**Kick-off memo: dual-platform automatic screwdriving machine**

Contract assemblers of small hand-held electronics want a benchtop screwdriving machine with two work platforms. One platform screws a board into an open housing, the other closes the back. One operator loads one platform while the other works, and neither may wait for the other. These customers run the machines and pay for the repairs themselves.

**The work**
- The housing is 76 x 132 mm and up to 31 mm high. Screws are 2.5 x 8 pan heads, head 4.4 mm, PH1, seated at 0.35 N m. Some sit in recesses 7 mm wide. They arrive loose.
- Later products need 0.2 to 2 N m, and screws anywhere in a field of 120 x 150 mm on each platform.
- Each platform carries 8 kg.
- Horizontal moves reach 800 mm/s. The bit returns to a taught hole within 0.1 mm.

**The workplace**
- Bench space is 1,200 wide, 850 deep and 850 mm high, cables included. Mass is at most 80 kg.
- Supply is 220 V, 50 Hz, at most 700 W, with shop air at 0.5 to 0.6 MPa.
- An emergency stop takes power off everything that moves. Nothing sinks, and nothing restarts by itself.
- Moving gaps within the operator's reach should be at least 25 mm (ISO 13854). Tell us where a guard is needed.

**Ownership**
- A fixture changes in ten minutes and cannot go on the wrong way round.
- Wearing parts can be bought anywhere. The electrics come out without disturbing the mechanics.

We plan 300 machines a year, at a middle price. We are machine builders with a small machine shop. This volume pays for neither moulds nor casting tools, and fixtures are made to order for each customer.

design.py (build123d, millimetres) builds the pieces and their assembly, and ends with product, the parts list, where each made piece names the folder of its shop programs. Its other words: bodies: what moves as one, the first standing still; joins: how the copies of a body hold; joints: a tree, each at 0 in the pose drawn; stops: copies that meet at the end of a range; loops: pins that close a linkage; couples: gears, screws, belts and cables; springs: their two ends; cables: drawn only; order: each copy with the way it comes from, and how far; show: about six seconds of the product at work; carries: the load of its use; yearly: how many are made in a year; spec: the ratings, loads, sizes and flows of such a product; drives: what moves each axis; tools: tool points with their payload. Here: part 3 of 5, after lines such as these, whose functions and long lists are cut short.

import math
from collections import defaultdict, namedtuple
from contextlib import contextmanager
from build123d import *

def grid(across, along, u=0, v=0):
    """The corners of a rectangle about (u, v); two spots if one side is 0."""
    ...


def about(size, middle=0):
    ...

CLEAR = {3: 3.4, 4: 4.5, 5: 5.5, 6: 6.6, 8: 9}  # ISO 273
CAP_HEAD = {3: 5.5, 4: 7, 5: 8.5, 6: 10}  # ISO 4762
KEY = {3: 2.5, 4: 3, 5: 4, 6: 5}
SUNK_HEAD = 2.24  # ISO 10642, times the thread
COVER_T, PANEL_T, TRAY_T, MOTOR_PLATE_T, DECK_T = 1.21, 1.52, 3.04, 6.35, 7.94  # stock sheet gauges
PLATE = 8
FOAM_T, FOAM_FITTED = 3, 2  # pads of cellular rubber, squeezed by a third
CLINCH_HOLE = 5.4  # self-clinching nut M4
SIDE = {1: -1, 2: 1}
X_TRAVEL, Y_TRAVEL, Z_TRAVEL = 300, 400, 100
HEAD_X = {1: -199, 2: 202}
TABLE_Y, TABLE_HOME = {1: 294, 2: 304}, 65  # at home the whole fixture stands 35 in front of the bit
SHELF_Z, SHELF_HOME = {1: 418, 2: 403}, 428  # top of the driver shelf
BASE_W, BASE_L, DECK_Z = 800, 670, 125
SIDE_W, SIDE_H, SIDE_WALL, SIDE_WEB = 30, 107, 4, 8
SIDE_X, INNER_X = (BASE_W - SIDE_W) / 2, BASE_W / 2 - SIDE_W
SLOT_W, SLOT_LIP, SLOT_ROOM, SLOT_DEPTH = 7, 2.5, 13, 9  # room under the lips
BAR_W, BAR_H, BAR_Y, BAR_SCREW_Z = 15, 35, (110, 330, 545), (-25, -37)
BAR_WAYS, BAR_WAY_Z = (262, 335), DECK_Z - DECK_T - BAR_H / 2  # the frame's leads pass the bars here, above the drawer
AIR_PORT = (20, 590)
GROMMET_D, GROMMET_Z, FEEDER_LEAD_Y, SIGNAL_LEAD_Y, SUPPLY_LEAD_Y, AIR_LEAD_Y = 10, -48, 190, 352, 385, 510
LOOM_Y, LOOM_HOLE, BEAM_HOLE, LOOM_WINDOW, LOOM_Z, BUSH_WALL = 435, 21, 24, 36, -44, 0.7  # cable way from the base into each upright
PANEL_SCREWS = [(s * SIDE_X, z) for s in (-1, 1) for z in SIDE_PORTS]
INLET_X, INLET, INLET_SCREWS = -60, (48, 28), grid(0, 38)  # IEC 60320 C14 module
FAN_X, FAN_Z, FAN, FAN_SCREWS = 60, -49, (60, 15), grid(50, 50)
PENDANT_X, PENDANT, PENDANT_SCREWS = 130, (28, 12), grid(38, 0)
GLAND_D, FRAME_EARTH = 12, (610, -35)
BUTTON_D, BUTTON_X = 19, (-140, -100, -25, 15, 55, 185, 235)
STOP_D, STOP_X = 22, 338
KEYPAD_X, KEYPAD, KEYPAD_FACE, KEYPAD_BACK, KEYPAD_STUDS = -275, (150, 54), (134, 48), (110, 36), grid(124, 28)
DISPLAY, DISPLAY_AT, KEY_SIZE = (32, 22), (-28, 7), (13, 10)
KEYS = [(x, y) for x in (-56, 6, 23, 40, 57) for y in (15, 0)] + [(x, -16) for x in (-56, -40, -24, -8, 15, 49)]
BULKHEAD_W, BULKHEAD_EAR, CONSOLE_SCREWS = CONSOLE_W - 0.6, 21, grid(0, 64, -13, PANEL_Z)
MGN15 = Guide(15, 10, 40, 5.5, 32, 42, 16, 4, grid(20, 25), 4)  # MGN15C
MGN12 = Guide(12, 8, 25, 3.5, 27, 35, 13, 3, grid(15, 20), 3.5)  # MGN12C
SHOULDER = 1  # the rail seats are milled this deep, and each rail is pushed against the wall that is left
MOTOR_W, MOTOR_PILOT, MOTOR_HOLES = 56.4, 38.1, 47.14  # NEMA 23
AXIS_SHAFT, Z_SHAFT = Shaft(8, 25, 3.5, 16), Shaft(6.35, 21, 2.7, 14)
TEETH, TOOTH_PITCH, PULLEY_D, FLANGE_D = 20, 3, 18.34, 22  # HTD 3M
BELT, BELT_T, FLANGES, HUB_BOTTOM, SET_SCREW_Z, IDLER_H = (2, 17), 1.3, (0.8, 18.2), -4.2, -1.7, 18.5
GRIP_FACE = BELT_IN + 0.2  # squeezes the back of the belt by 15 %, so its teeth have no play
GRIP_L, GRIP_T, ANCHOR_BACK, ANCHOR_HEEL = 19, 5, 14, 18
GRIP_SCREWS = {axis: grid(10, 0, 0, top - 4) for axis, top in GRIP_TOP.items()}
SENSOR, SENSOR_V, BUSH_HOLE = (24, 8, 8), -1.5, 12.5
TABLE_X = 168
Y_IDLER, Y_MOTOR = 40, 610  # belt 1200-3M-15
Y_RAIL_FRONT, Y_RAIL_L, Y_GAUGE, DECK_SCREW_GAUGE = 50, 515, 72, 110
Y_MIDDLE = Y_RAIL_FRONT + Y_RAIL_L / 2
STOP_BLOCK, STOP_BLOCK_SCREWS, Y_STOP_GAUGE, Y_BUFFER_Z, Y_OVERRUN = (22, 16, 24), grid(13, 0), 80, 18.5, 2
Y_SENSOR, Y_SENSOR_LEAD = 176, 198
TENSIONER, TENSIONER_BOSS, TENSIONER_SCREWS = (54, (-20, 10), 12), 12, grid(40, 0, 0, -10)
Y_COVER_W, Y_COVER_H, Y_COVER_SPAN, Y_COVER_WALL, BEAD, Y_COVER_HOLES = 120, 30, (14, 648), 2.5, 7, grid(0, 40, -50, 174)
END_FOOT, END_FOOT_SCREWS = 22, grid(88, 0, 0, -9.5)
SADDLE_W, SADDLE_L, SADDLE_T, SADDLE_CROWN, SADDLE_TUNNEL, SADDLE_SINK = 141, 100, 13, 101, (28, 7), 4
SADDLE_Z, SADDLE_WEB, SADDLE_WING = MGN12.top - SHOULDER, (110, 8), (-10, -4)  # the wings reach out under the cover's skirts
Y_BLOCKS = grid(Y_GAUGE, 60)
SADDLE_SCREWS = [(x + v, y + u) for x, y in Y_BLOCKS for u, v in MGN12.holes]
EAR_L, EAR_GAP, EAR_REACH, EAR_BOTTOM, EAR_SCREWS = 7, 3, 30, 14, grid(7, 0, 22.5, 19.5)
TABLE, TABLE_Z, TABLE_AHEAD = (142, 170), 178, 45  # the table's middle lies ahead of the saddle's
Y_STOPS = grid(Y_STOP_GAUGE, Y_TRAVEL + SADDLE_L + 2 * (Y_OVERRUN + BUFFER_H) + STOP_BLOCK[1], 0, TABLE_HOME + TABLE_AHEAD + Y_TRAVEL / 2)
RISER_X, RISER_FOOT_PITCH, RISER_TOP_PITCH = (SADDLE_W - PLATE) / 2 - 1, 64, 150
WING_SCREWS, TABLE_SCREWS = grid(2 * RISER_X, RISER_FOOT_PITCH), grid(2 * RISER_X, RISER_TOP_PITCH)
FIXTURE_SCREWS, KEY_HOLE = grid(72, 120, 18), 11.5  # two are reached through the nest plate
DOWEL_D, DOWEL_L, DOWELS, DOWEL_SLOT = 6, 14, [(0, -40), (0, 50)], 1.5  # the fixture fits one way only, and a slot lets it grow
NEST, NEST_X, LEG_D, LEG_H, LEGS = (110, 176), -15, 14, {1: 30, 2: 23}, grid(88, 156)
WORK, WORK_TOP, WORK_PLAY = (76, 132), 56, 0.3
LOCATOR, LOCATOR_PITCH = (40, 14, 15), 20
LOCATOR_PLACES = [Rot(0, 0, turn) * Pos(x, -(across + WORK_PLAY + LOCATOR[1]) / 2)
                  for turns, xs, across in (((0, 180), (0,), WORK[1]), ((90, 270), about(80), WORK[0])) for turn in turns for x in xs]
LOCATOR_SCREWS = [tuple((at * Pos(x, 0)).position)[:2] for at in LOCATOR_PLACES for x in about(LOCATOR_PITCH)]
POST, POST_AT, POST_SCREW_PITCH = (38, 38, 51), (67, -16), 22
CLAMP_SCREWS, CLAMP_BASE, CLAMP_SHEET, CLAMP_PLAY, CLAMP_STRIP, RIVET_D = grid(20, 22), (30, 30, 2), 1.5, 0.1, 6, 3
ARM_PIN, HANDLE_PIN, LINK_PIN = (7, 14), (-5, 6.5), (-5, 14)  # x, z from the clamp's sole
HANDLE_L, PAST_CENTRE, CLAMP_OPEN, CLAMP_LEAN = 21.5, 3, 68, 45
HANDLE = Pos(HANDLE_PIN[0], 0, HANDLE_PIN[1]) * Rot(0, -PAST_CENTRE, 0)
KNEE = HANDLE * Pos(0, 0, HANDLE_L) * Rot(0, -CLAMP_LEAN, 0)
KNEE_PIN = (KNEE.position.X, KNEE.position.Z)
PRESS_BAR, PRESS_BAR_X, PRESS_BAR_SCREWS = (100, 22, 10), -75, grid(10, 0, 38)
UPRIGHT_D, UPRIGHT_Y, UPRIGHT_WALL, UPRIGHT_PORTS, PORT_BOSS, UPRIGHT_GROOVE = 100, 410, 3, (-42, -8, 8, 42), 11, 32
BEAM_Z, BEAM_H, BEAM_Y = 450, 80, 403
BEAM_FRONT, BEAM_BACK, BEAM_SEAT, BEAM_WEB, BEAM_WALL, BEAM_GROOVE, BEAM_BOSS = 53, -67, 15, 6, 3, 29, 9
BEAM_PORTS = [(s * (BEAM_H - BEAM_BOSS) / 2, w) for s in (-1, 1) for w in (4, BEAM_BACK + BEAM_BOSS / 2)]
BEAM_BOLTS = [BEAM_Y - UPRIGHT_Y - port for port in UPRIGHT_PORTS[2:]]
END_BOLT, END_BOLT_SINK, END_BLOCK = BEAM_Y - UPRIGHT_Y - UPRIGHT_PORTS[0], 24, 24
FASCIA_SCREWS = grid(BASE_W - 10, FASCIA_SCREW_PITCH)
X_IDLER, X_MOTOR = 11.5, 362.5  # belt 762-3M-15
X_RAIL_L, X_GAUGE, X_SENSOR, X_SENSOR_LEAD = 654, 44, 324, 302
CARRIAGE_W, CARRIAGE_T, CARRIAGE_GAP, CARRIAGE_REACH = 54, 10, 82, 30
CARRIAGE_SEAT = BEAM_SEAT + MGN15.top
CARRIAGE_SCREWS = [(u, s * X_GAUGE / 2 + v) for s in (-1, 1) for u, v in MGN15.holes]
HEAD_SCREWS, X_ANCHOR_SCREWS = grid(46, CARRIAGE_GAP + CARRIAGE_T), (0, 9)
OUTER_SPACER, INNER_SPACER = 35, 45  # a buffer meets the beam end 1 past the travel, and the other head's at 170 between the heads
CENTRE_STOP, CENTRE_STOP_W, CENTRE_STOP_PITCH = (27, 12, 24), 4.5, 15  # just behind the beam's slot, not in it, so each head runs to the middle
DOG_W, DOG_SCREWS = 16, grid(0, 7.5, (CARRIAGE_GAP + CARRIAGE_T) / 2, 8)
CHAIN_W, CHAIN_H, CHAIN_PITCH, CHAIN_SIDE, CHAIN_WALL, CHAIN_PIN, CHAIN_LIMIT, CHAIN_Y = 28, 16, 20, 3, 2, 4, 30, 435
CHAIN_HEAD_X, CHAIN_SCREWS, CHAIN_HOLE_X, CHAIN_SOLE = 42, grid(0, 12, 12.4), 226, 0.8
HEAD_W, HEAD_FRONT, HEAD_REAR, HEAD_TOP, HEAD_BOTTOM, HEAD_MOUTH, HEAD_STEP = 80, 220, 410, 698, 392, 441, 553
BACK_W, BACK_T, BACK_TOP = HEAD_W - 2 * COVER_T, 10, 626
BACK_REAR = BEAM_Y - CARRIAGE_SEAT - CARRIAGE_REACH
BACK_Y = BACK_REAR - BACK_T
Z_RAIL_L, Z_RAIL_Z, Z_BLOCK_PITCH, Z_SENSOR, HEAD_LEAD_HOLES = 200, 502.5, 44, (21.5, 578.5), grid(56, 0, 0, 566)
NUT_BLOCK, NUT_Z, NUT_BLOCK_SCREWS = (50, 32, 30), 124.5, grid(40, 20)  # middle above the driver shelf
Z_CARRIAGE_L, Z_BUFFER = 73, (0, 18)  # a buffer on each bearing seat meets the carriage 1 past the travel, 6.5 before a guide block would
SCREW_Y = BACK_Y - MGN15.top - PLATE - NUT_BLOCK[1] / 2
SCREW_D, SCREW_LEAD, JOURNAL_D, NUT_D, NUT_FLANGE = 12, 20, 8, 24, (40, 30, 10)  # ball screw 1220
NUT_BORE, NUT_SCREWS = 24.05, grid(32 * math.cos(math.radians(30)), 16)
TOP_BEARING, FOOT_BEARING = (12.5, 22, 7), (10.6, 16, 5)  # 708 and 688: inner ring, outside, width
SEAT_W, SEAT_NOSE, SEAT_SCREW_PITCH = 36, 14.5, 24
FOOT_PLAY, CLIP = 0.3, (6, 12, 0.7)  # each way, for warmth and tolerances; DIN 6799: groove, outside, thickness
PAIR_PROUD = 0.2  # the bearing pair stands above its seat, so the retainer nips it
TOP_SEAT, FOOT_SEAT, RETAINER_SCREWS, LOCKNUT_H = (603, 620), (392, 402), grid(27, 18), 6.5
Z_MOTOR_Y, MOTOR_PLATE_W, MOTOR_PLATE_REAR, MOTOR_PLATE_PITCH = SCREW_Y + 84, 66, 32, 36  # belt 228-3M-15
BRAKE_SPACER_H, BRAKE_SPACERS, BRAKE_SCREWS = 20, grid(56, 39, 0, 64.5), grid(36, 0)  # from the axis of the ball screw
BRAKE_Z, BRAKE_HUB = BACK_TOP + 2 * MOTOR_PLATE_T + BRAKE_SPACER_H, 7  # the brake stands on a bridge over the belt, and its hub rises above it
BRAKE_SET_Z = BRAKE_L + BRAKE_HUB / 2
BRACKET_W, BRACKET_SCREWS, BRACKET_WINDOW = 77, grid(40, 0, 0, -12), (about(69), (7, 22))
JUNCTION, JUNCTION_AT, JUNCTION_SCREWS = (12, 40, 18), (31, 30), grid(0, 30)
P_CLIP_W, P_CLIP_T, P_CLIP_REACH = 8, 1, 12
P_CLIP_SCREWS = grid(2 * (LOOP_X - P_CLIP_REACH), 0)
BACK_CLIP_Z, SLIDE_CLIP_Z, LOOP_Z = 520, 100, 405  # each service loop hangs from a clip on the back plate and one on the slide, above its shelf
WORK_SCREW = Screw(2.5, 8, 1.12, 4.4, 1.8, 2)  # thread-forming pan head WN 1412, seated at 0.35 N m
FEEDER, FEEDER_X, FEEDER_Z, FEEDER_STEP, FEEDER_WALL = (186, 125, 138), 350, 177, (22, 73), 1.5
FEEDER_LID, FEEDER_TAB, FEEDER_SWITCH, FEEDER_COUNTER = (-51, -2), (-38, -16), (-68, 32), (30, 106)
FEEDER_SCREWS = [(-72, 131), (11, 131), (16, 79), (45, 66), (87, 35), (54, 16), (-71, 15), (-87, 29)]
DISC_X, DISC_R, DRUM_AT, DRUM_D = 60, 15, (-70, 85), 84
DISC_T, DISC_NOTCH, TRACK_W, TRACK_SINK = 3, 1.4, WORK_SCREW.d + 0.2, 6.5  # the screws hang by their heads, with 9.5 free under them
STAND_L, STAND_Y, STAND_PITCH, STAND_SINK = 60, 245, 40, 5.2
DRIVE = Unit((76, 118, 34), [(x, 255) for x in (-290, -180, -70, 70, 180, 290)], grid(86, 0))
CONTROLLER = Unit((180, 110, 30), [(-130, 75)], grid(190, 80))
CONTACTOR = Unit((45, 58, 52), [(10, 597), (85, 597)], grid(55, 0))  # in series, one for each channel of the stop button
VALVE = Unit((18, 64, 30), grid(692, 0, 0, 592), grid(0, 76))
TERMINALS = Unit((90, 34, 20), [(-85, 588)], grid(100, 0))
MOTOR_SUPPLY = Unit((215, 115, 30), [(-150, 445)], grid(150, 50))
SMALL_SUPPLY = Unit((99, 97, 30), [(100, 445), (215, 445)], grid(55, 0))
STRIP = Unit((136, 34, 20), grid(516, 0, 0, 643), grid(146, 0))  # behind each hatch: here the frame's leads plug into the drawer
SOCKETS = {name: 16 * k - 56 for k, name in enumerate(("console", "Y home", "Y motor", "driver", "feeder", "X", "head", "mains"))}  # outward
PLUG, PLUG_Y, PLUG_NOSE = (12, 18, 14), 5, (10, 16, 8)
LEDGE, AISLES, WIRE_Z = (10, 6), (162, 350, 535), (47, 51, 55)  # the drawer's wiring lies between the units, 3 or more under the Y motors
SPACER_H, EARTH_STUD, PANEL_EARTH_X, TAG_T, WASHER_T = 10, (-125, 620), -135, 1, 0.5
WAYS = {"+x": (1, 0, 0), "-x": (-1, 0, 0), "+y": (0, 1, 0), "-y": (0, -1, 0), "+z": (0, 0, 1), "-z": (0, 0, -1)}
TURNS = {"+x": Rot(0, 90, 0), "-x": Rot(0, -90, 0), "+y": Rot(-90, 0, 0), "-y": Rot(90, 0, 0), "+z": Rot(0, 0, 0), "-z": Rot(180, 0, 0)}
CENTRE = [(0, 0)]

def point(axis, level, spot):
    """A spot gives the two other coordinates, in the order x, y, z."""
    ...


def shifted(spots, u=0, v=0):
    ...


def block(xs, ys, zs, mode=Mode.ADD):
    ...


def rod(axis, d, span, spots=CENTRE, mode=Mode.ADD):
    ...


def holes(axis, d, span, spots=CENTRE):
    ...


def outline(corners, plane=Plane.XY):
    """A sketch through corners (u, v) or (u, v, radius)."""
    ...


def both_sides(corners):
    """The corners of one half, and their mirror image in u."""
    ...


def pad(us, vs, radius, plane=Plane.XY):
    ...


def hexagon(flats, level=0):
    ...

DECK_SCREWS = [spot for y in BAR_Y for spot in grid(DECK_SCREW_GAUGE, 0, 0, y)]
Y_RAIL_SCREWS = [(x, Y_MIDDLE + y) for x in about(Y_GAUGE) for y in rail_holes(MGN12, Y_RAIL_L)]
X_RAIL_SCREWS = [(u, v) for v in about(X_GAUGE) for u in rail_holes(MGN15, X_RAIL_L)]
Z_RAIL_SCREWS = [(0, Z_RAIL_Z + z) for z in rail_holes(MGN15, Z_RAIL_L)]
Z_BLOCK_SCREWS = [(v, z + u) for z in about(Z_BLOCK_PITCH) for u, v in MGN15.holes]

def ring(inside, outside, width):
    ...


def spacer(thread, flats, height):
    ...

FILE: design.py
def p_clip(d):
    """From its screw hole; the eye lies along y."""
    with BuildPart() as part:
        with BuildSketch(Plane.XZ):
            with Locations((-P_CLIP_W / 2, 0)):
                Rectangle(P_CLIP_REACH + P_CLIP_W / 2, 2 * P_CLIP_T, align=Align.MIN)
            with Locations((P_CLIP_REACH, d / 2 + P_CLIP_T)):
                Circle(d / 2 + P_CLIP_T)
                Circle(d / 2, mode=Mode.SUBTRACT)
        extrude(amount=P_CLIP_W / 2, both=True)
        holes("z", CLEAR[3], (0, 2 * P_CLIP_T))
    return part.part


def make_tube_clip():
    return p_clip(4)


def make_lead_clip():
    return p_clip(2)


# ================================================================ bought: controls and electrics
def make_push_button():
    with BuildPart() as part:
        revolve(outline([(0, 2.5), (6.5, 2.5), (6.5, 1), (8, 1), (8, 2), (10, 2), (11, 1), (11, 0), (BUTTON_D / 2, 0), (BUTTON_D / 2, -14), (8, -14), (8, -28), (0, -28)], Plane.XZ))
    return part.part


def make_stop_button():
    with BuildPart() as part:
        revolve(outline([(0, 25), (10, 25), (10, 26), (20, 24, 3), (20, 15), (11, 13), (11, 8), (14.5, 8), (14.5, 0), (STOP_D / 2, 0), (STOP_D / 2, -14), (10, -14), (10, -32), (0, -32)], Plane.XZ))
    return part.part


def nut(thread, flats, height):
    with BuildPart() as part:
        extrude(hexagon(flats), height)
        holes("z", thread, (0, height))
    return part.part


def make_button_nut():
    return nut(BUTTON_D, 22, 3)


def make_stop_nut():
    return nut(STOP_D, 26, 5)


def make_nut_m3():
    return nut(3, 5.5, 2.4)


def make_lock_nut_m3():
    with BuildPart() as part:
        add(make_nut_m3())
        add(ring(3, 5.2, 4))
    return part.part


def make_clinch_nut():
    with BuildPart() as part:
        rod("z", 7.9, (0, 2))
        rod("z", CLINCH_HOLE, (-0.9, 0))
        holes("z", 4, (-0.9, 2))
    return part.part


def make_slot_nut():
    with BuildPart() as part:
        block(about(SLOT_ROOM - 1), about(16), (-4.5, 0))
        block(about(SLOT_W - 0.4), about(16), (0, 0.5))
        holes("z", 5, (-4.5, SLOT_LIP))
    return part.part


def make_keypad_case():
    with BuildPart() as part:
        extrude(pad(about(KEYPAD[0]), about(KEYPAD[1]), 4), 3)
        extrude(pad(about(KEYPAD_FACE[0]), about(KEYPAD_FACE[1]), 4, Plane.XY.offset(1)), 2, mode=Mode.SUBTRACT)
        block(about(KEYPAD_BACK[0]), about(KEYPAD_BACK[1]), (-14, 0))
        rod("z", 3, (-7, 0), KEYPAD_STUDS)
        corners = grid(KEYPAD[0] - 8, KEYPAD[1] - 8)
        rod("z", 5, (3, 4.2), corners)  # the heads of its own four screws
        for x, y in corners:
            block(about(3, x), about(0.8, y), (3.4, 4.2), Mode.SUBTRACT)
            block(about(0.8, x), about(3, y), (3.4, 4.2), Mode.SUBTRACT)
    return part.part


def keys(level):
    with BuildSketch(Plane.XY.offset(level)) as sketch:
        with Locations(KEYS):
            RectangleRounded(*KEY_SIZE, 2)
    return sketch.sketch


def make_keypad_display():
    with BuildPart() as part:
        block(about(DISPLAY[0], DISPLAY_AT[0]), about(DISPLAY[1], DISPLAY_AT[1]), (1, 3))
    return part.part


def make_keypad_keys():
    with BuildPart() as part:
        extrude(pad(about(KEYPAD_FACE[0]), about(KEYPAD_FACE[1]), 4, Plane.XY.offset(1)), 1)
        extrude(keys(2), 2)
        add(make_keypad_display(), mode=Mode.SUBTRACT)
    return part.part


def make_keypad_face():
    with BuildPart() as part:
        extrude(pad(about(KEYPAD_FACE[0]), about(KEYPAD_FACE[1]), 4, Plane.XY.offset(2)), 1)
        extrude(keys(2), 1, mode=Mode.SUBTRACT)
        add(make_keypad_display(), mode=Mode.SUBTRACT)
    return part.part

def cased_unit(unit, strips=(), ribs=0, feet=True):
    """A case on the tray, with screw terminals on a low ledge along its front (-1) or rear (1) edge and cooling slots between."""
    width, length, height = unit.size
    with BuildPart() as part:
        extrude(pad(about(width), about(length), 1.5), height)
        for s in strips:
            block(about(width), about(LEDGE[0], s * (length - LEDGE[0]) / 2), (LEDGE[1], height), Mode.SUBTRACT)
            holes("z", 3.5, (LEDGE[1] - 1, LEDGE[1]), [(x, s * (length - LEDGE[0]) / 2) for x in range(-int(width / 20) * 8, int(width / 20) * 8 + 1, 8)])
        if ribs:
            with Locations((0, 0, height)), GridLocations((width - 10) / ribs, 0, ribs, 1):
                Box(3, length - 40, 8, mode=Mode.SUBTRACT)
        if feet:
            for x, y in unit.screws:
                block(about(12, x), about(14, y), (0, 3))
            holes("z", CLEAR[4], (0, 3), unit.screws)
        else:
            holes("z", 4, (0, 6), unit.screws)
    return part.part


def make_stepper_drive():
    return cased_unit(DRIVE, (-1, 1), 8)


def make_motion_controller():
    return cased_unit(CONTROLLER, (-1, 1))


def make_stop_contactor():
    return cased_unit(CONTACTOR, (-1, 1))


def make_solenoid_valve():
    return cased_unit(VALVE, (-1,))


def make_mains_terminals():
    return cased_unit(TERMINALS, (-1, 1))


def plug_nose(play=0):
    """With its key, and the barb of its latch."""
    width, length, depth = PLUG_NOSE
    with BuildPart(mode=Mode.PRIVATE) as part:
        block(about(width + 2 * play), about(length + 2 * play), (-depth - play, 0))
        block((0, width / 2 + 1 + play), about(3 + 2 * play, 3), (-depth - play, 0))
        extrude(outline([(0, -2), (length / 2 + 0.5 + play, -2), (length / 2 + play, -5), (0, -5)], Plane.YZ), 2 + play, both=True)
    return part.part


def make_socket_strip():
    socket = plug_nose(0.1)
    with BuildPart() as part:
        add(cased_unit(STRIP, (-1,)))
        with Locations([(x, PLUG_Y, STRIP.size[2]) for x in SOCKETS.values()]):
            add(socket, mode=Mode.SUBTRACT)
    return part.part


def make_loom_plug():
    with BuildPart() as part:
        extrude(pad(about(PLUG[0]), about(PLUG[1]), 1.5), PLUG[2])
        add(plug_nose())
    return part.part


def make_junction_box():
    with BuildPart() as part:
        extrude(pad(about(JUNCTION[0]), about(JUNCTION[1]), 1), JUNCTION[2])
        holes("z", 3, (0, 6), JUNCTION_SCREWS)
    return part.part


def make_motor_supply():
    return cased_unit(MOTOR_SUPPLY, (-1, 1), 14, feet=False)


def make_logic_supply():
    return cased_unit(SMALL_SUPPLY, (-1, 1), 8, feet=False)


def make_board_spacer():
    return spacer(3, 5.5, SPACER_H)


def make_earth_tag():
    with BuildPart() as part:
        rod("z", 9, (0, TAG_T))
        block((0, 16), about(5), (0, TAG_T))
        block((9, 16), about(5), (0, 5))
        holes("z", 4.3, (0, TAG_T))
    return part.part


def make_toothed_washer():
    return ring(4.3, 8, WASHER_T)


def make_nut_m4():
    return nut(4, 7, 3.2)


def make_mains_inlet():
    with BuildPart() as part:
        extrude(pad(about(INLET[0] + 8), about(INLET[1] + 20), 5), 3)
        extrude(pad(about(INLET[0]), about(INLET[1]), 1.5), -28)
        extrude(outline([(-22, -8), (2, -8), (2, 4), (-2, 8), (-18, 8), (-22, 4)], Plane.XY.offset(3)), -16, mode=Mode.SUBTRACT)
        for x, y in ((-17, -2), (-10, 2), (-3, -2)):
            block(about(2, x), about(4, y), (-13, 0))
        block((9, 21), about(19), (3, 6))  # rocker
        holes("z", CLEAR[3], (0, 3), INLET_SCREWS)
    return part.part


def make_pendant_socket():
    with BuildPart() as part:
        extrude(pad(about(PENDANT[0] + 18), about(PENDANT[1] + 4), 2), 3)
        extrude(pad(about(PENDANT[0]), about(PENDANT[1]), 1.5), -12)
        extrude(outline(both_sides([(11, -4, 2), (12.5, 4, 2)])), 7)
        holes("z", CLEAR[3], (0, 3), PENDANT_SCREWS)
    return part.part


def make_fan():
    size, depth = FAN
    with BuildPart() as part:
        with BuildSketch():
            RectangleRounded(size, size, 4)
            Circle(size / 2 - 2, mode=Mode.SUBTRACT)
            Circle(12)
            with PolarLocations(19.5, 7):
                Rectangle(19, 3, rotation=15)
        extrude(amount=depth)
        holes("z", 4, (0, depth), FAN_SCREWS)
    return part.part


# ================================================================ bought: screw feeder
FEEDER_ROOM = FEEDER[1] / 2 - FEEDER_WALL


def feeder_outline(inset=0):
    x, top = FEEDER[0] / 2 - inset, FEEDER[2] - inset
    step_x, step_z = FEEDER_STEP[0] - inset, FEEDER_STEP[1] - inset
    return outline([(-x, inset), (x, inset), (x, step_z), (step_x, step_z), (step_x, top, 8 - inset), (-x, top, 8 - inset)], Plane.XZ)


def make_feeder_case():
    top, (step_x, step_z) = FEEDER[2], FEEDER_STEP
    with BuildPart() as part:
        extrude(feeder_outline(), FEEDER_ROOM, both=True)
        extrude(feeder_outline(FEEDER_WALL), FEEDER_ROOM - 4, both=True, mode=Mode.SUBTRACT)
        block((FEEDER_LID[0] + 2, FEEDER_LID[1] - 2), about(2 * FEEDER_ROOM - 8), (top - 3, top), Mode.SUBTRACT)
        block(FEEDER_LID, about(FEEDER[1]), (top - 1, top), Mode.SUBTRACT)
        hopper = both_sides([(12, 56), (FEEDER_ROOM - 2, 96), (FEEDER_ROOM - 2, 98), (12, 58)])
        extrude(outline(hopper, Plane.YZ.offset(step_x)), -76)
        block(about(6, step_x), about(16), (step_z, step_z + 20), Mode.SUBTRACT)
        for s in (-1, 1):
            holes("y", 3, (s * (FEEDER_ROOM - 4), s * FEEDER_ROOM), FEEDER_SCREWS)
        floor = step_z - TRACK_SINK
        block((step_x - 4, DISC_X + DISC_R + 3), about(2 * DISC_R + 6), (floor - FEEDER_WALL, step_z))
        block((step_x - 4, DISC_X), about(TRACK_W), (floor, step_z), Mode.SUBTRACT)
        holes("z", 2 * DISC_R + 1, (floor, step_z), [(DISC_X, 0)])
        holes("z", 5, (floor - FEEDER_WALL, floor), [(DISC_X, 0)])
        holes("x", 5, (FEEDER[0] / 2 - 2, FEEDER[0] / 2), grid(24, 22, 0, 48))
    return part.part


def make_feeder_side():
    with BuildPart() as part:
        extrude(feeder_outline(), FEEDER_WALL / 2, both=True)
        block(FEEDER_TAB, about(4), (FEEDER[2] - 5, FEEDER[2]), Mode.SUBTRACT)
        holes("y", CLEAR[3], about(4), FEEDER_SCREWS)
    return part.part


def make_feeder_lid():
    with BuildPart() as part:
        block(FEEDER_LID, about(2 * FEEDER_ROOM), (-1, 1))
        for s in (-1, 1):
            block(FEEDER_TAB, (s * FEEDER_ROOM, s * (FEEDER_ROOM + 2)), (-5, 1))
    return part.part


def make_feeder_rail():
    """The vibrating rail with its hold-down strip and the guard round the disc, from the feeder's step."""
    end, strip = DISC_X - DISC_R - 0.5, DISC_T + WORK_SCREW.head_h + 0.5
    with BuildPart() as part:
        block((-50, end), about(7), (0, DISC_T))
        block((-50, FEEDER_STEP[0] - 4), about(14), (-15, 0))
        extrude(pad((end - 4, DISC_X + DISC_R + 9), about(50), 4), DISC_T)
        holes("z", 2 * DISC_R + 1, (0, DISC_T), [(DISC_X, 0)])
        block((-50, end + 1), about(TRACK_W), (-TRACK_SINK, DISC_T), Mode.SUBTRACT)
        section = [(-2, strip), (8, strip), (8, 0), (20, 0), (20, 2), (10, 2), (10, 18), (8, 18), (8, strip + 2), (-2, strip + 2)]
        extrude(outline(section, Plane.YZ.offset(FEEDER_STEP[0] + 3)), end - FEEDER_STEP[0] - 3)
        rod("z", 5.5, (2, 6), grid(22, 38, DISC_X + 4))
    return part.part


def make_feeder_disc():
    with BuildPart() as part:
        with BuildSketch():
            Circle(DISC_R)
            with PolarLocations(DISC_R, 4):
                SlotCenterToCenter(2 * DISC_NOTCH, TRACK_W, mode=Mode.SUBTRACT)
        extrude(amount=DISC_T)
        rod("z", DISC_R, (-TRACK_SINK, 0))
        rod("z", 5, (-TRACK_SINK - FEEDER_WALL, 5))
        block(about(35), about(35), (-36, -TRACK_SINK - FEEDER_WALL))  # indexing motor
    return part.part


def make_feeder_drum():
    """The bladed wheel that lifts screws onto the rail, on its gear motor"""
    with BuildPart() as part:
        with BuildSketch(Plane.YZ):
            Circle(DRUM_D / 2)
            Circle(DRUM_D / 2 - 2, mode=Mode.SUBTRACT)
            with PolarLocations(DRUM_D / 2 - 7, 8):
                Rectangle(12, 1.5)
        extrude(amount=14)
        rod("x", DRUM_D, (-2, 0))
        rod("x", 32, (FEEDER_WALL - FEEDER[0] / 2 - DRUM_AT[0], 0))
    return part.part


def make_feeder_switch():
    with BuildPart() as part:
        extrude(pad(about(13), about(20), 1), 1.5)
        extrude(outline([(-7, 1), (7, 1), (7, 5), (-7, 2)], Plane.YZ), 4.5, both=True)
    return part.part


def make_feeder_counter():
    with BuildPart() as part:
        extrude(pad(about(44), about(32), 2, Plane.YZ), 1.2)
        block((0.8, 1.2), about(32), (0, 12), Mode.SUBTRACT)
        rod("x", 6, (0, 2), [(y, -8) for y in (-12, 0, 12)])
    return part.part


def make_feeder_sensor():
    with BuildPart() as part:
        extrude(pad(about(12), about(14), 1), 5)
        rod("z", 4, (0, 6.5))
    return part.part


# ================================================================ bought: toggle clamp, and the work
BAR_TOP = WORK_TOP + FOAM_FITTED + PRESS_BAR[2] - POST[2]
LINK_W, CHEEK_W, HANDLE_W = (2 * (CLAMP_SHEET + k * (CLAMP_SHEET + CLAMP_PLAY)) for k in (1, 2, 3))  # over each pair of sheets, from the arm outward


def sheet_pair(sketch, width):
    for y in (width / 2, CLAMP_SHEET - width / 2):
        extrude(Pos(0, y) * sketch, CLAMP_SHEET)


def strip_between(a, b):
    with BuildSketch(Plane.XZ) as sketch:
        SlotCenterPoint((Vector(a) + Vector(b)) / 2, b, CLAMP_STRIP)
    return sketch.sketch


def rivet(at):
    rod("y", RIVET_D, about(HANDLE_W + 1), [at])
    for s in (-1, 1):
        rod("y", 5, (s * (HANDLE_W / 2), s * (HANDLE_W / 2 + 1)), [at])


def make_toggle_base():
    """Two studs on each cheek stop the handle: past centre, and open."""
    beside = (CLAMP_STRIP + RIVET_D) / 2
    studs = [at.position for at in (HANDLE * Pos(-beside, 0, 8), HANDLE * Rot(0, CLAMP_OPEN, 0) * Pos(beside, 0, 14))]
    with BuildPart() as part:
        extrude(pad(about(CLAMP_BASE[0]), about(CLAMP_BASE[1]), 3), CLAMP_BASE[2])
        sheet_pair(outline([(-14, 0), (14, 0), (11, 18, 4), (-12, 19, 3)], Plane.XZ), CHEEK_W)
        rod("y", RIVET_D, about(CHEEK_W), [ARM_PIN])
        rivet(HANDLE_PIN)
        for s in (-1, 1):
            rod("y", RIVET_D, (s * CHEEK_W / 2, s * HANDLE_W / 2), [(at.X, at.Z) for at in studs])
        holes("z", CLEAR[3], (0, CLAMP_BASE[2]), CLAMP_SCREWS)
    return part.part


def make_toggle_lever():
    """The arm that holds the press bar down."""
    x, (low, high) = ARM_PIN[0] + 3.5, about(7, ARM_PIN[1])
    with BuildPart() as part:
        extrude(outline([(x, low, 3), (x, high, 3), (-14, high), (-21, BAR_TOP + 5), (-27, BAR_TOP + 5), (-27, BAR_TOP), (-23, BAR_TOP), (-13, low)], Plane.XZ), CLAMP_SHEET, both=True)
        extrude(pad((-47, -26), about(10), 2, Plane.XY.offset(BAR_TOP)), 5)
        holes("y", RIVET_D + 0.05, about(LINK_W), [ARM_PIN, LINK_PIN])
        holes("z", CLEAR[3], (BAR_TOP, BAR_TOP + 5), shifted(PRESS_BAR_SCREWS, PRESS_BAR_X))
    return part.part


def make_toggle_link():
    with BuildPart() as part:
        rod("y", RIVET_D, about(LINK_W), [LINK_PIN])
        sheet_pair(strip_between(LINK_PIN, KNEE_PIN), LINK_W)
        holes("y", RIVET_D + 0.05, about(LINK_W), [KNEE_PIN])
    return part.part


def make_toggle_handle():
    with BuildPart() as part:
        rivet(KNEE_PIN)
        sheet_pair(strip_between(HANDLE_PIN, KNEE_PIN), HANDLE_W)
        with Locations(KNEE):
            block(about(4), about(HANDLE_W), (4.5, 6))
            for y in about(HANDLE_W - CLAMP_SHEET):
                block(about(CLAMP_STRIP), about(CLAMP_SHEET, y), (0, 6))
        holes("y", RIVET_D + 0.05, about(HANDLE_W), [HANDLE_PIN])
    return part.part


def make_toggle_grip():
    with BuildPart() as part:
        revolve(outline([(0, 6), (4, 6), (7, 12, 5), (4, 18), (4, 23, 2), (0, 23)], Plane.XZ))
    return part.part


def foam_pad(length, width, t=FOAM_T):
    with BuildPart() as part:
        block(about(length), about(width), (-t, 0))
    return part.part


def make_press_pad():
    return foam_pad(PRESS_BAR[0] - 8, PRESS_BAR[1] - 2)


def make_board_pad():
    return foam_pad(56, 16, 2)


def make_strap_pad():
    return foam_pad(36, 50)


def work_outline(inset=0, level=0):
    return pad(about(WORK[0] - 2 * inset), about(WORK[1] - 2 * inset), 9 - inset, Plane.XY.offset(level))


WORK_SCREWS, SCREW_SEAT = grid(56, 24, 0, -44), 2.4  # the heads seat this far under the top of the work
WORK_PEGS, PEG_D = grid(62, 0, 0, POST_AT[1]), 2  # they locate the board and bear it under the press bar


def make_open_housing():
    height = WORK_TOP - LEG_H[1] - PLATE
    with BuildPart() as part:
        extrude(work_outline(), height)
        extrude(work_outline(2, 2), height, mode=Mode.SUBTRACT)
        extrude(pad(about(62), (0, 50), 5, Plane.XY.offset(2)), height + 11)  # battery bay
        fillet(part.edges().group_by(Axis.Z)[-1], 3)
        rod("z", 6, (2, height - 4), WORK_SCREWS)
        holes("z", WORK_SCREW.pilot, (4, height), WORK_SCREWS)
        rod("z", 5, (2, height - 4), WORK_PEGS)
        rod("z", PEG_D, (2, height - 1.5), WORK_PEGS)
    return part.part


def make_work_board():
    with BuildPart() as part:
        extrude(pad(about(68), (-62, -2), 6), 1.6)
        block(about(42), (-50, -26), (0, 3.6))
        holes("z", WORK_SCREW.d + 0.3, (0, 2), WORK_SCREWS)
        holes("z", PEG_D + 0.1, (0, 2), WORK_PEGS)
    return part.part


def make_closed_housing():
    height = WORK_TOP - LEG_H[2] - PLATE
    with BuildPart() as part:
        extrude(work_outline(), height)
        fillet(part.edges().group_by(Axis.Z)[-1], 3)
        holes("z", 7, (height - SCREW_SEAT, height), grid(56, 112))
        holes("z", WORK_SCREW.pilot, (4, height), grid(56, 112))
    return part.part


# ================================================================ standard parts
def make_dowel(d, length):
    with BuildPart() as part:
        rod("z", d, (0, length))
        chamfer(part.edges().filter_by(GeomType.CIRCLE), d / 10)
    return part.part


def make_screw(kind, d, length):
    with BuildPart() as part:
        rod("z", d, (-length, 0))
        top = {"Cap": d, "Button": 0.55 * d}.get(kind, 0)
        if kind == "Cap":
            rod("z", CAP_HEAD[d], (0, top))
        if kind == "Button":
            revolve(outline([(0, 0), (0.95 * d, 0), (0.95 * d, 0.15 * d), (0.7 * d, 0.4 * d), (0.42 * d, top), (0, top)], Plane.XZ))
        if kind == "Sunk":
            revolve(outline([(0, 0), (SUNK_HEAD * d / 2, 0), (0, -SUNK_HEAD * d / 2)], Plane.XZ))
        extrude(hexagon({"Cap": KEY[d], "Set": d / 2}.get(kind, d / 2 + 0.5), top), -0.4 * d, mode=Mode.SUBTRACT)
    return part.part


# ================================================================ where each copy sits, in the order of assembly
PLACES, BODIES, SCREW_KINDS = defaultdict(list), defaultdict(list, frame=[]), {}
ORDER, JOINS, JOINTS, STOPS, COUPLES, DRIVES, SPRINGS, TOOLS, LOOPS, FLOWS = [[]], [], [], [], [], [], [], [], [], []
WORLD = Location()
DECK = Pos(0, 0, DECK_Z)
BEAM = Pos(0, BEAM_Y, BEAM_Z) * TURNS["-y"]
UPWARD = TURNS["-y"] * Rot(0, 0, 90)  # x up, z forward
SIDEWAYS = Location(Plane.YZ)
MM_A_DEGREE = TEETH * TOOTH_PITCH / 360


def xyz(vector):
    return [round(c, 4) for c in vector]


def way_of(frame, way):
    return xyz((frame * Pos(WAYS[way])).position - frame.position)


def copy(piece, place, body="frame"):
    PLACES[piece].append(place)
    name = f"{piece}-{len(PLACES[piece])}"
    BODIES[body].append(name)
    return name


def bring(names, way=None, travel=60, frame=WORLD, **more):
    ORDER[-1].append({"put": names, **({"from": way_of(frame, way), "travel": travel} if way else {}), **more})
    return names


def put(piece, place, way=None, travel=60, body="frame", **more):
    return bring([copy(piece, place, body)], way, travel, **more)[0]


def screws(kind, d, length, frame, face, level, spots, body="frame"):
    """Screws whose heads bear at that level and look toward that face of the frame. In metal they take medium threadlocker."""
    piece = f"{kind} screw M{d}x{length}"
    SCREW_KINDS[piece] = {"Cap": "ISO4762", "Button": "ISO7380", "Sunk": "ISO10642", "Set": "ISO4026"}[kind] + f" M{d}x{length}"
    return bring([copy(piece, frame * Pos(point(face, level, spot)) * TURNS[face], body) for spot in spots], face, length + 12, frame)


@contextmanager
def bench(name, way=None, travel=60, **more):
    """What is put inside is built aside, and then brought in as one."""
    ORDER.append([])
    yield
    steps = ORDER.pop()
    ORDER[-1].append({"group": name, "steps": steps})
    bring(["@" + name], way, travel, **more)


def joint(name, kind, on, moves, frame, way="+z", **more):
    JOINTS.append({"name": name, "type": kind, "on": on, "moves": moves, "at": xyz(frame.position), "axis": way_of(frame, way), **more})


def fit_pins(piece, frame, spots, holder, way, body="frame"):
    for pin in bring([copy(piece, frame * Pos(*at), body) for at in spots], way, 30):
        JOINS.append([pin, holder, "press"])


def fit_set_screws(shaft, frame, z, body):
    for face, seat_at in (("+x", shaft.flat), ("+y", shaft.d / 2)):
        screws("Set", 3, 4, frame, face, seat_at + 4, [(0, z)], body)


def fit_pulley(kind, frame, body):
    shaft = Z_SHAFT if kind == "Z" else AXIS_SHAFT
    pulley = bring([copy(f"{kind} pulley", frame, body)], "+z", 70, frame)[0]
    fit_set_screws(shaft, frame, SET_SCREW_Z, body)
    return pulley


def fit_motor(axis, kind, frame, wall, way, on="frame"):
    """A motor with its pulley, behind a wall whose belt side is the frame's z = 0."""
    with bench(f"{axis} motor", way, 90):
        flange = frame * Pos(0, 0, -wall)
        motor = bring([copy(f"{kind} motor", flange, on), copy(f"{kind} rotor", flange, f"{axis} rotor")])
        pulley = fit_pulley(kind, frame, f"{axis} rotor")
    screws("Cap", 4, 12 if wall < 7 else 14, frame, "+z", 0, grid(MOTOR_HOLES, MOTOR_HOLES), on)
    joint(f"{axis} rotor", "hinge", on, f"{axis} rotor", flange)
    return motor, pulley


def fit_belt_drive(axis, frame, motor_at, idler_at, wall, way):
    """Motor, idler and belt along the frame's x. On a pitch radius of 9.55 the motor gives 125 N at rest and 60 N at 800 rpm;
    a table with 8 kg asks 40 N at 3 m/s2, a head 26 N. The belt is set by its note to 65 N a strand, which bends the motor shaft with 45 MPa."""
    motor, pulley = fit_motor(axis, "Axis", frame * Pos(motor_at, 0), wall, way)
    post = frame * Pos(idler_at, 0)
    idler, _ = bring([copy("Idler", post, f"{axis} idler"), copy("Idler bearings", post)], "+z", 60, frame)
    screws("Cap", 5, 25, post, "+z", IDLER_H, CENTRE)
    band = put(f"{axis[0]} belt", frame * Pos((motor_at + idler_at) / 2, 0), in_place="wound")  # an endless belt, laid over both wheels while slack
    joint(f"{axis} idler", "hinge", "frame", f"{axis} idler", post)
    COUPLES.append({"follows": f"{axis} idler", "drive": f"{axis} rotor", "between": [idler, pulley], "belt": band})
    DRIVES.append({"joint": axis, "by": motor, "rated": 60, "peak": 125, "speed": 800})
    return pulley, band


def fit_belt_grip(axis, frame, free_end, drive, body):
    """The grip goes into the loop of the belt beside its anchor, is laid into the teeth, and is then screwed tight."""
    path = [[by * c for c in way_of(frame, way)] for way, by in (("-y", 3), (free_end, GRIP_L + 5), ("+z", 60))]
    grip = put(f"{axis[0]} belt grip", frame * Pos(0, GRIP_FACE), body=body, path=path)
    screws("Sunk", 3, 10, frame, "+y", ANCHOR_BACK, GRIP_SCREWS[axis[0]], body)
    COUPLES.insert(0, {"follows": f"{axis} rotor", "drive": axis, "ratio": -1 / MM_A_DEGREE, "between": [drive[0], grip], "belt": drive[1]})


def fit_sensor(frame, body="frame"):
    bring([copy("Proximity sensor", frame, body)], "+z", 40, frame)
    screws("Button", 3, 12, frame, "+z", SENSOR[2], CENTRE, body)


def fit_end_stops(line):
    """A saddle that overruns meets two buffers before anything else meets: they take the 3.3 J of a loaded table with 720 N each."""
    for x, y in Y_STOPS:
        at = line * Pos(x, y) * Rot(0, 0, 180 * (y > Y_MIDDLE))
        put("Stop block", at, "+z")
        screws("Button", 4, 30, at, "+z", STOP_BLOCK[2], STOP_BLOCK_SCREWS)
        bring([copy("Buffer", at * Pos(0, STOP_BLOCK[1] / 2, Y_BUFFER_Z) * TURNS["+y"])], "+y", 20, at)


def fit_clinch_nuts(sheet, frame, face, level, spots):
    for nut in bring([copy("Clinch nut", frame * Pos(point(face, level, at)) * TURNS[face]) for at in spots], face, 10, frame):
        JOINS.append([nut, sheet, "press"])


def fit_bush(piece, place, wall):
    JOINS.append([bring([copy(piece, place)], "+z", 25, place)[0], wall, "snap"])


def fit_earth_tag(place):
    for piece, z in (("Toothed washer", 0), ("Earth tag", WASHER_T)):
        bring([copy(piece, place * Pos(0, 0, z))], "+z", 30, place)


def fit_loop_clips(frame, body):
    """One for the vacuum tube on the left, and one for the depth sensor's lead on the right."""
    bring([copy(piece, frame * Pos(*at) * Rot(0, 0, turn), body) for piece, at, turn in zip(("Tube clip", "Lead clip"), P_CLIP_SCREWS, (180, 0))], "+z", 20, frame)
    screws("Button", 3, 8, frame, "+z", 2 * P_CLIP_T, P_CLIP_SCREWS, body)


def inner_wall(s, y, z):
    return DECK * Pos(s * INNER_X, y, z) * Rot(0, -90 * s, 90)


def build_frame():
    left = put("Left side profile", DECK * Pos(-SIDE_X, 0))
    bars = bring([copy("Cross bar", DECK * Pos(0, y, -DECK_T)) for y in BAR_Y], "+x")
    for bar, y in zip(bars, BAR_Y):
        for x in (x for way in BAR_WAYS[:1 + (y > FEEDER_LEAD_Y)] for x in about(2 * way)):
            fit_bush("Bar bush", Pos(x, y + BAR_W / 2, BAR_WAY_Z) * TURNS["+y"], bar)
    right = put("Right side profile", DECK * Pos(SIDE_X, 0), "+x")
    for s, face, profile in ((-1, "-x", left), (1, "+x", right)):
        screws("Cap", 5, 16, DECK, face, s * (INNER_X + SIDE_WALL), [(y, z) for y in BAR_Y for z in BAR_SCREW_Z])
        deck = put("Left deck plate" if s < 0 else "Right deck plate", DECK * Pos(s * TABLE_X, 0), "+z")
        screws("Sunk", 5, 16, DECK, "+z", 0, shifted(DECK_SCREWS, s * TABLE_X))
        put("Deck coupler", DECK * Pos(s * AIR_PORT[0], AIR_PORT[1]), "+z")
        for y in about(-STAND_PITCH, STAND_Y):
            put("Slot nut", DECK * Pos(s * SIDE_X, y, -SLOT_LIP), "-y", 300)
        for y in (FEEDER_LEAD_Y, SIGNAL_LEAD_Y) + (AIR_LEAD_Y,) * (s < 0):
            fit_bush("Hose grommet" if y == AIR_LEAD_Y else "Grommet", DECK * Pos(s * BASE_W / 2, y, GROMMET_Z) * TURNS[face], profile)
        fit_bush("Loom bush", DECK * Pos(s * SIDE_X, LOOM_Y), profile)
        fit_bush("Y sensor bush", DECK * Pos(s * TABLE_X, Y_SENSOR_LEAD), deck)
        put("Cable gland", DECK * Pos(s * BASE_W / 2, SUPPLY_LEAD_Y, GROMMET_Z) * TURNS[face], face)
        fit_bush("Wall bush", inner_wall(s, SUPPLY_LEAD_Y, GROMMET_Z), profile)
        fit_earth_tag(inner_wall(s, *FRAME_EARTH))
        screws("Button", 4, 8, inner_wall(s, *FRAME_EARTH), "+z", WASHER_T + TAG_T, CENTRE)
    front = DECK * TURNS["-y"]
    with bench("bulkhead", "-y"):
        bulkhead = put("Bulkhead", front * Rot(0, 0, 90))
        for face, x in zip(("+x", "-x"), about(BULKHEAD_W - 2 * PANEL_T)):
            fit_clinch_nuts(bulkhead, DECK, face, x, CONSOLE_SCREWS)
    screws("Button", 4, 10, front, "+z", PANEL_T, PANEL_SCREWS)


def build_y_unit(n):
    axis, body = f"Y{n}", f"table {n}"
    line = DECK * Pos(SIDE[n] * TABLE_X, 0)
    along = Rot(0, 0, 90)
    here = line * Pos(0, TABLE_Y[n] + TABLE_AHEAD)
    bring([copy("Y rail", line * Pos(x, Y_MIDDLE, -SHOULDER) * along) for x in about(Y_GAUGE)], "+z")
    screws("Cap", 3, 10, line, "+z", MGN12.seat - SHOULDER, Y_RAIL_SCREWS)
    for pair in (Y_BLOCKS[1::2], Y_BLOCKS[::2]):
        bring([copy("Guide block 12", here * Pos(*at, -SHOULDER) * along, body) for at in pair], "-y", 420)
    fit_end_stops(line)
    put("Belt tensioner", line * Pos(0, Y_IDLER, -DECK_T), "-z", 120)
    screws("Cap", 5, 16, line, "+z", 0, shifted(TENSIONER_SCREWS, 0, Y_IDLER))
    fit_sensor(line * Pos(0, Y_SENSOR) * along)
    drive = fit_belt_drive(axis, line * along, Y_MOTOR, Y_IDLER, DECK_T, "-z")
    screws("Cap", 4, 30, line, "-y", -PANEL_T, [(0, -DECK_T - TENSIONER[2] / 2)])  # it draws the belt tight; the tensioner is locked before the cover goes on
    saddle, anchor = here * Pos(0, 0, SADDLE_Z), here * Pos(0, SADDLE_L / 2 + EAR_L + EAR_GAP + GRIP_L / 2) * along
    with bench(f"saddle {n}", "+z", 60):
        put("Saddle", saddle, body=body)
        bring([copy("Table riser", saddle * Pos(x, -TABLE_AHEAD, SADDLE_WING[1]), body) for x in about(2 * RISER_X)], "+z")
        screws("Sunk", 4, 16, saddle, "-z", SADDLE_WING[0], WING_SCREWS, body)
        put("Y belt anchor", anchor, "+y", body=body)
        screws("Cap", 3, 12, anchor, "+x", -GRIP_L / 2 - EAR_GAP, EAR_SCREWS, body)
    screws("Cap", 3, 12, saddle, "+z", SADDLE_T - SADDLE_SINK, SADDLE_SCREWS, body)
    fit_belt_grip(axis, anchor, "+x", drive, body)
    ends = [line * Pos(0, y) * Rot(0, 0, turn) for y, turn in zip(Y_COVER_SPAN, (0, 180))]
    with bench(f"Y cover {n}", "+z", 80):
        put("Y cover", ends[n == 1] * Pos(0, 0, Y_COVER_H))
        for end in ends:
            bring([copy("Y cover end", end)], "-y", 30, end)
            screws("Button", 3, 8, end, "-y", -PANEL_T, grid(Y_COVER_W - BEAD, 0, 0, Y_COVER_H - BEAD / 2))
    for end in ends:
        screws("Button", 3, 8, end, "+z", PANEL_T, END_FOOT_SCREWS)
    level = line * Pos(0, TABLE_Y[n], TABLE_Z - DECK_Z) * Rot(0, 0, 90 + 90 * SIDE[n])
    table = put("Table", level, "+z", body=body)
    screws("Sunk", 4, 16, level, "+z", PLATE, TABLE_SCREWS, body)
    fit_pins("Dowel", level * Pos(0, 0, 1), DOWELS, table, "+z", body)
    joint(axis, "slide", "frame", body, saddle, "+y", range=[TABLE_HOME - TABLE_Y[n], TABLE_HOME + Y_TRAVEL - TABLE_Y[n]])
    TOOLS.append({"on": table, "at": xyz((level * Pos(0, 0, PLATE)).position), "payload_kg": 8})


def fit_toggle_clamp(n, foot):
    """Handle and link form a knee over the arm. Shut, the knee stands past centre, and the pad's push holds the handle on its stop."""
    table, clamp, link, arm = f"table {n}", f"clamp {n}", f"clamp {n} link", f"clamp {n} arm"
    under = foot * Pos(0, 0, BAR_TOP - PRESS_BAR[2])
    with bench(f"toggle clamp {n}", "+z", 60):
        base, handle, *_ = bring([copy("Toggle base", foot, table), copy("Toggle handle", foot, clamp), copy("Toggle grip", foot * KNEE, clamp),
                                  copy("Toggle link", foot, link), copy("Toggle lever", foot, arm)])
        bar = put("Press bar", under * Pos(PRESS_BAR_X, 0), "-z", body=arm)
        screws("Button", 3, 12, foot, "+z", BAR_TOP + 5, shifted(PRESS_BAR_SCREWS, PRESS_BAR_X), arm)
        cushion = put("Press pad", under * Pos(PRESS_BAR_X, 0), "-z", body=arm)
        JOINS.append([cushion, bar, "glue"])
        if n == 1:
            JOINS.append([put("Board pad", under * Pos(NEST_X - POST_AT[0], 0, -FOAM_T), "-z", body=arm), cushion, "glue"])
    screws("Button", 3, 12, foot, "+z", CLAMP_BASE[2], CLAMP_SCREWS, table)
    pin = lambda at: foot * Pos(point("y", 0, at))
    joint(clamp, "hinge", table, clamp, pin(HANDLE_PIN), "+y", range=[0, CLAMP_OPEN], holds_by=[base, handle])  # open, its rivet holds it
    joint(link, "hinge", clamp, link, pin(KNEE_PIN), "+y")
    joint(arm, "hinge", table, arm, pin(ARM_PIN), "+y")
    LOOPS.append({"between": [link, arm], "at": xyz(pin(LINK_PIN).position), "axis": [0, 1, 0]})
    STOPS.extend({"joint": clamp, "at": angle, "between": [handle, base]} for angle in (0, CLAMP_OPEN))


def build_fixture(n):
    body = f"table {n}"
    top = Pos(SIDE[n] * TABLE_X, TABLE_Y[n], TABLE_Z + 2 * PLATE) * Rot(0, 0, 90 + 90 * SIDE[n])
    legs, post = top * Pos(NEST_X, 0), top * Pos(*POST_AT)
    nest = legs * Pos(0, 0, LEG_H[n] + PLATE)
    with bench(f"fixture {n}", "+z", 30):
        put("Fixture plate", top * Pos(0, 0, -PLATE), body=body)
        bring([copy("Long nest leg" if n == 1 else "Short nest leg", legs * Pos(*at), body) for at in LEGS], "+z")
        put("Clamp post", post, "+z", body=body)
        screws("Sunk", 4, 16, legs, "-z", -PLATE, LEGS, body)
        screws("Sunk", 4, 20, post, "-z", -PLATE, grid(0, POST_SCREW_PITCH), body)
        plate = put("Nest plate", nest * Pos(0, 0, -PLATE), "+z", body=body)
        screws("Sunk", 4, 16, nest, "+z", 0, LEGS, body)
        bring([copy("Locator", nest * at, body) for at in LOCATOR_PLACES], "+z")
        screws("Cap", 3, 16, nest, "+z", LOCATOR[2] - 6, LOCATOR_SCREWS, body)
    screws("Sunk", 5, 16, top, "+z", 0, FIXTURE_SCREWS, body)
    work = put("Open housing" if n == 1 else "Closed housing", nest, "+z", body=body)
    JOINS.append([work, plate, "rests"])  # it lies between the locators, and the toggle clamp holds it down
    if n == 1:
        JOINS.append([put("Work board", legs * Pos(0, 0, WORK_TOP - 4), "+z", body=body), work, "rests"])
    fit_toggle_clamp(n, post * Pos(0, 0, POST[2]))

def build_gantry():
    for s in (-1, 1):
        put("Upright", DECK * Pos(s * SIDE_X, UPRIGHT_Y) * Rot(0, 0, 90 - 90 * s), "+z")
        screws("Cap", 6, 30, DECK, "-z", -SLOT_DEPTH - SIDE_WEB, [(s * SIDE_X, UPRIGHT_Y + port) for port in UPRIGHT_PORTS])
    beam = put("Beam", BEAM, "+z")
    screws("Cap", 6, 16, BEAM, "+y", BEAM_WALL - BEAM_H / 2, [(x, w) for x in about(2 * SIDE_X) for w in BEAM_BOLTS])
    seats = BEAM * Pos(0, 0, BEAM_SEAT)
    bring([copy("X rail", seats * Pos(0, v)) for v in about(X_GAUGE)], "-y")
    screws("Cap", 3, 12, seats, "+z", MGN15.seat, X_RAIL_SCREWS)
    stop = BEAM * Pos(0, BEAM_H / 2, CENTRE_STOP_W)
    put("Centre stop", stop, "+z")
    screws("Sunk", 4, 20, stop, "+y", CENTRE_STOP[1], grid(0, CENTRE_STOP_PITCH))
    for n, s in SIDE.items():
        axis, body, out, inward = f"X{n}", f"head {n}", "-x" if s < 0 else "+x", "+x" if s < 0 else "-x"
        bring([copy("Guide block 15", seats * Pos(HEAD_X[n], v), body) for v in about(X_GAUGE)], out, 240)
        fit_bush("Beam bush", Pos(s * CHAIN_HOLE_X, CHAIN_Y, BEAM_Z + BEAM_H / 2), beam)
        fit_bush("X sensor bush", BEAM * Pos(s * X_SENSOR_LEAD, SENSOR_V), beam)
        fit_sensor(BEAM * Pos(s * X_SENSOR, SENSOR_V))
        drive = fit_belt_drive(axis, BEAM, s * X_MOTOR, s * X_IDLER, BEAM_WEB, out)
        carriage, anchor = BEAM * Pos(HEAD_X[n], 0, CARRIAGE_SEAT), BEAM * Pos(HEAD_X[n] + s * (CARRIAGE_W + GRIP_L) / 2, 0)
        with bench(f"carriage {n}", "-y", 80):
            put("X carriage", carriage, body=body)
            put("X belt anchor", anchor, out, body=body)
            screws("Cap", 3, 25, anchor, out, s * GRIP_L / 2, [(v, CARRIAGE_SEAT + CARRIAGE_T / 2) for v in X_ANCHOR_SCREWS], body)
            for piece, length, way, side in (("Outer spacer", OUTER_SPACER, out, s), ("Inner spacer", INNER_SPACER, inward, -s)):
                flank = carriage * Pos(side * CARRIAGE_W / 2, -X_GAUGE / 2, CARRIAGE_T / 2) * TURNS[way]
                put(piece, flank, way, body=body)
                put("Buffer", flank * Pos(0, 0, length), way, body=body)
        screws("Cap", 3, 10, carriage, "+z", CARRIAGE_T - 3.5, CARRIAGE_SCREWS, body)
        fit_belt_grip(axis, anchor, out, drive, body)
        dog = carriage * Pos(s * (CARRIAGE_W + DOG_W) / 2, 0)
        put("Stop dog", dog, "+z", body=body)
        screws("Cap", 4, 25, dog, out, s * DOG_W / 2, DOG_SCREWS, body)
        put("Buffer", stop * Pos(s * CENTRE_STOP[0] / 2, CENTRE_STOP[1] / 2) * TURNS[out], out)  # the dog meets it 0.5 past the middle
        end = BEAM * Pos(s * BASE_W / 2, 0) * Rot(0, 0, 90 - 90 * s)
        put("Beam end", end, out)
        screws("Sunk", 4, 16, end, "+x", 0, BEAM_PORTS)
        screws("Cap", 6, 70, BEAM, "+y", BEAM_H / 2 - END_BOLT_SINK, [(s * SIDE_X, END_BOLT)])
        # Each head reaches the middle, one at a time: their buffers meet at 170 apart, and the drag chains would only at 146.
        joint(axis, "slide", "frame", body, carriage, "+x", range=sorted([-HEAD_X[n], s * X_TRAVEL - HEAD_X[n]]))
    put("Beam fascia", BEAM * Pos(0, 0, BEAM_FRONT), "-y")
    screws("Button", 3, 8, BEAM, "+z", BEAM_FRONT, FASCIA_SCREWS)


def build_z_unit(n):
    axis, head, slide, shaft = f"Z{n}", f"head {n}", f"slide {n}", f"Z{n} screw"
    mid = Pos(HEAD_X[n], 0)
    line, back = mid * Pos(0, SCREW_Y), mid * Pos(0, BACK_Y)
    nut_z = SHELF_Z[n] + NUT_Z
    with bench(f"Z unit {n}", "-y", 160):
        put("Z back plate", back * Pos(0, 0, BEAM_Z), body=head)
        put("Z rail", back * Pos(0, 0, Z_RAIL_Z) * UPWARD, "-y", body=head)
        screws("Cap", 3, 12, back, "-y", -MGN15.seat, Z_RAIL_SCREWS, head)
        for z in about(Z_BLOCK_PITCH, nut_z):
            put("Guide block 15", back * Pos(0, 0, z) * UPWARD, "+z", 150, slide)
        fit_sensor(back * Pos(Z_SENSOR[0], 0, Z_SENSOR[1]) * UPWARD, head)
        fit_loop_clips(back * Pos(0, 0, BACK_CLIP_Z) * TURNS["-y"], head)
        carriage = back * Pos(0, -MGN15.top, nut_z) * TURNS["-y"]
        put("Z carriage", carriage, "-y", body=slide)
        screws("Cap", 3, 8, carriage, "+z", PLATE - 3.5, Z_BLOCK_SCREWS, slide)
        top, foot = line * Pos(0, 0, TOP_SEAT[1] + PAIR_PROUD), line * Pos(0, 0, FOOT_SEAT[1])
        with bench(f"ball screw {n}", "-y", 80):
            flange = line * Pos(0, 0, nut_z + NUT_BLOCK[2] / 2)
            screw, ball_nut = bring([copy("Ball screw", top, shaft), copy("Ball nut", flange, slide)])
            put("Nut block", line * Pos(0, 0, nut_z), "-z", 190, slide)
            screws("Cap", 4, 20, flange, "+z", NUT_FLANGE[2], NUT_SCREWS, slide)
            with bench(f"fixed bearing {n}", "+z", 110):
                put("Top bearing seat", top * Pos(0, 0, -PAIR_PROUD), body=head)
                for k in (2, 1):
                    at = top * Pos(0, 0, -k * TOP_BEARING[2])
                    bring([copy("Top bearing outer", at, head), copy("Top bearing inner", at, shaft)], "+z")
                put("Bearing retainer", top, "+z", body=head)
                screws("Button", 3, 8, top, "+z", PANEL_T, RETAINER_SCREWS, head)
                put("Buffer", line * Pos(*Z_BUFFER, TOP_SEAT[0]) * TURNS["-z"], "-z", 20, head)
            put("Bearing locknut", top, "+z", 90, shaft)
            at = foot * Pos(0, 0, -FOOT_BEARING[2])
            outer, _ = bring([copy("Foot bearing outer", at, head), copy("Foot bearing inner", at, shaft)], "-z")
            put("E clip", at * Pos(0, 0, -FOOT_PLAY - CLIP[2]), "-x", 20, shaft)
            JOINS.append([outer, put("Foot bearing seat", foot, "-z", body=head), "press"])
            put("Buffer", foot * Pos(*Z_BUFFER), "+z", 20, head)
        screws("Sunk", 4, 20, back, "+y", BACK_T, [spot for span in (TOP_SEAT, FOOT_SEAT) for spot in grid(SEAT_SCREW_PITCH, 0, 0, sum(span) / 2)], head)
        deck = mid * Pos(0, 0, BACK_TOP + MOTOR_PLATE_T)
        put("Z motor plate", mid * Pos(0, Z_MOTOR_Y, BACK_TOP), "+z", body=head)
        screws("Cap", 4, 16, deck, "+z", 0, grid(MOTOR_PLATE_PITCH, 0, 0, BACK_Y + BACK_T / 2), head)
        motor, pulley = fit_motor(axis, "Z", deck * Pos(0, Z_MOTOR_Y), MOTOR_PLATE_T, "-z", head)
        wheel = fit_pulley("Z", deck * Pos(0, SCREW_Y), shaft)
        band = put("Z belt", deck * Pos(0, (SCREW_Y + Z_MOTOR_Y) / 2) * Rot(0, 0, 90), body=head, in_place="wound")  # laid over both pulleys
        brake = line * Pos(0, 0, BRAKE_Z)  # on the ball screw itself, so it holds without the belt
        bridge = brake * Pos(0, 0, -MOTOR_PLATE_T)
        bring([copy("Brake spacer", bridge * Pos(*at, -BRAKE_SPACER_H), head) for at in BRAKE_SPACERS], "+z")
        with bench(f"brake {n}", "+z", 60):
            put("Brake bridge", bridge, body=head)
            bring([copy("Brake", brake, head), copy("Brake hub", brake, shaft)], "+z")
            screws("Button", 3, 12, bridge, "-z", 0, BRAKE_SCREWS, head)
        screws("Cap", 4, 12, bridge, "+z", MOTOR_PLATE_T, BRAKE_SPACERS, head)
        fit_set_screws(Z_SHAFT, brake, BRAKE_SET_Z, shaft)
        bracket = mid * Pos(0, BACK_REAR, HEAD_STEP)
        with bench(f"chain bracket {n}", "+y", 90):
            put("Left chain bracket" if n == 1 else "Right chain bracket", bracket, body=head)
            put("Junction box", bracket * Pos(*JUNCTION_AT, PANEL_T), "+z", body=head)
            screws("Button", 3, 6, bracket, "-z", 0, shifted(JUNCTION_SCREWS, *JUNCTION_AT), head)
        screws("Button", 3, 8, bracket, "+y", PANEL_T, BRACKET_SCREWS, head)
    screws("Cap", 4, 20, back, "-y", 0, shifted(HEAD_SCREWS, 0, BEAM_Z), head)
    joint(axis, "slide", head, slide, line * Pos(0, 0, nut_z), range=[SHELF_HOME - Z_TRAVEL - SHELF_Z[n], SHELF_HOME - SHELF_Z[n]])
    joint(shaft, "hinge", head, shaft, top)
    COUPLES.append({"follows": shaft, "drive": axis, "ratio": -360 / SCREW_LEAD, "between": [screw, ball_nut], "unit": True})
    COUPLES.append({"follows": f"{axis} rotor", "drive": shaft, "between": [pulley, wheel], "belt": band})
    DRIVES.append({"joint": axis, "by": motor, "rated": 80, "peak": 165, "speed": 400, "brake": True})  # 0.3 N m at 1200 rpm, 0.6 at rest; lifting at 5 m/s2 asks 40 N
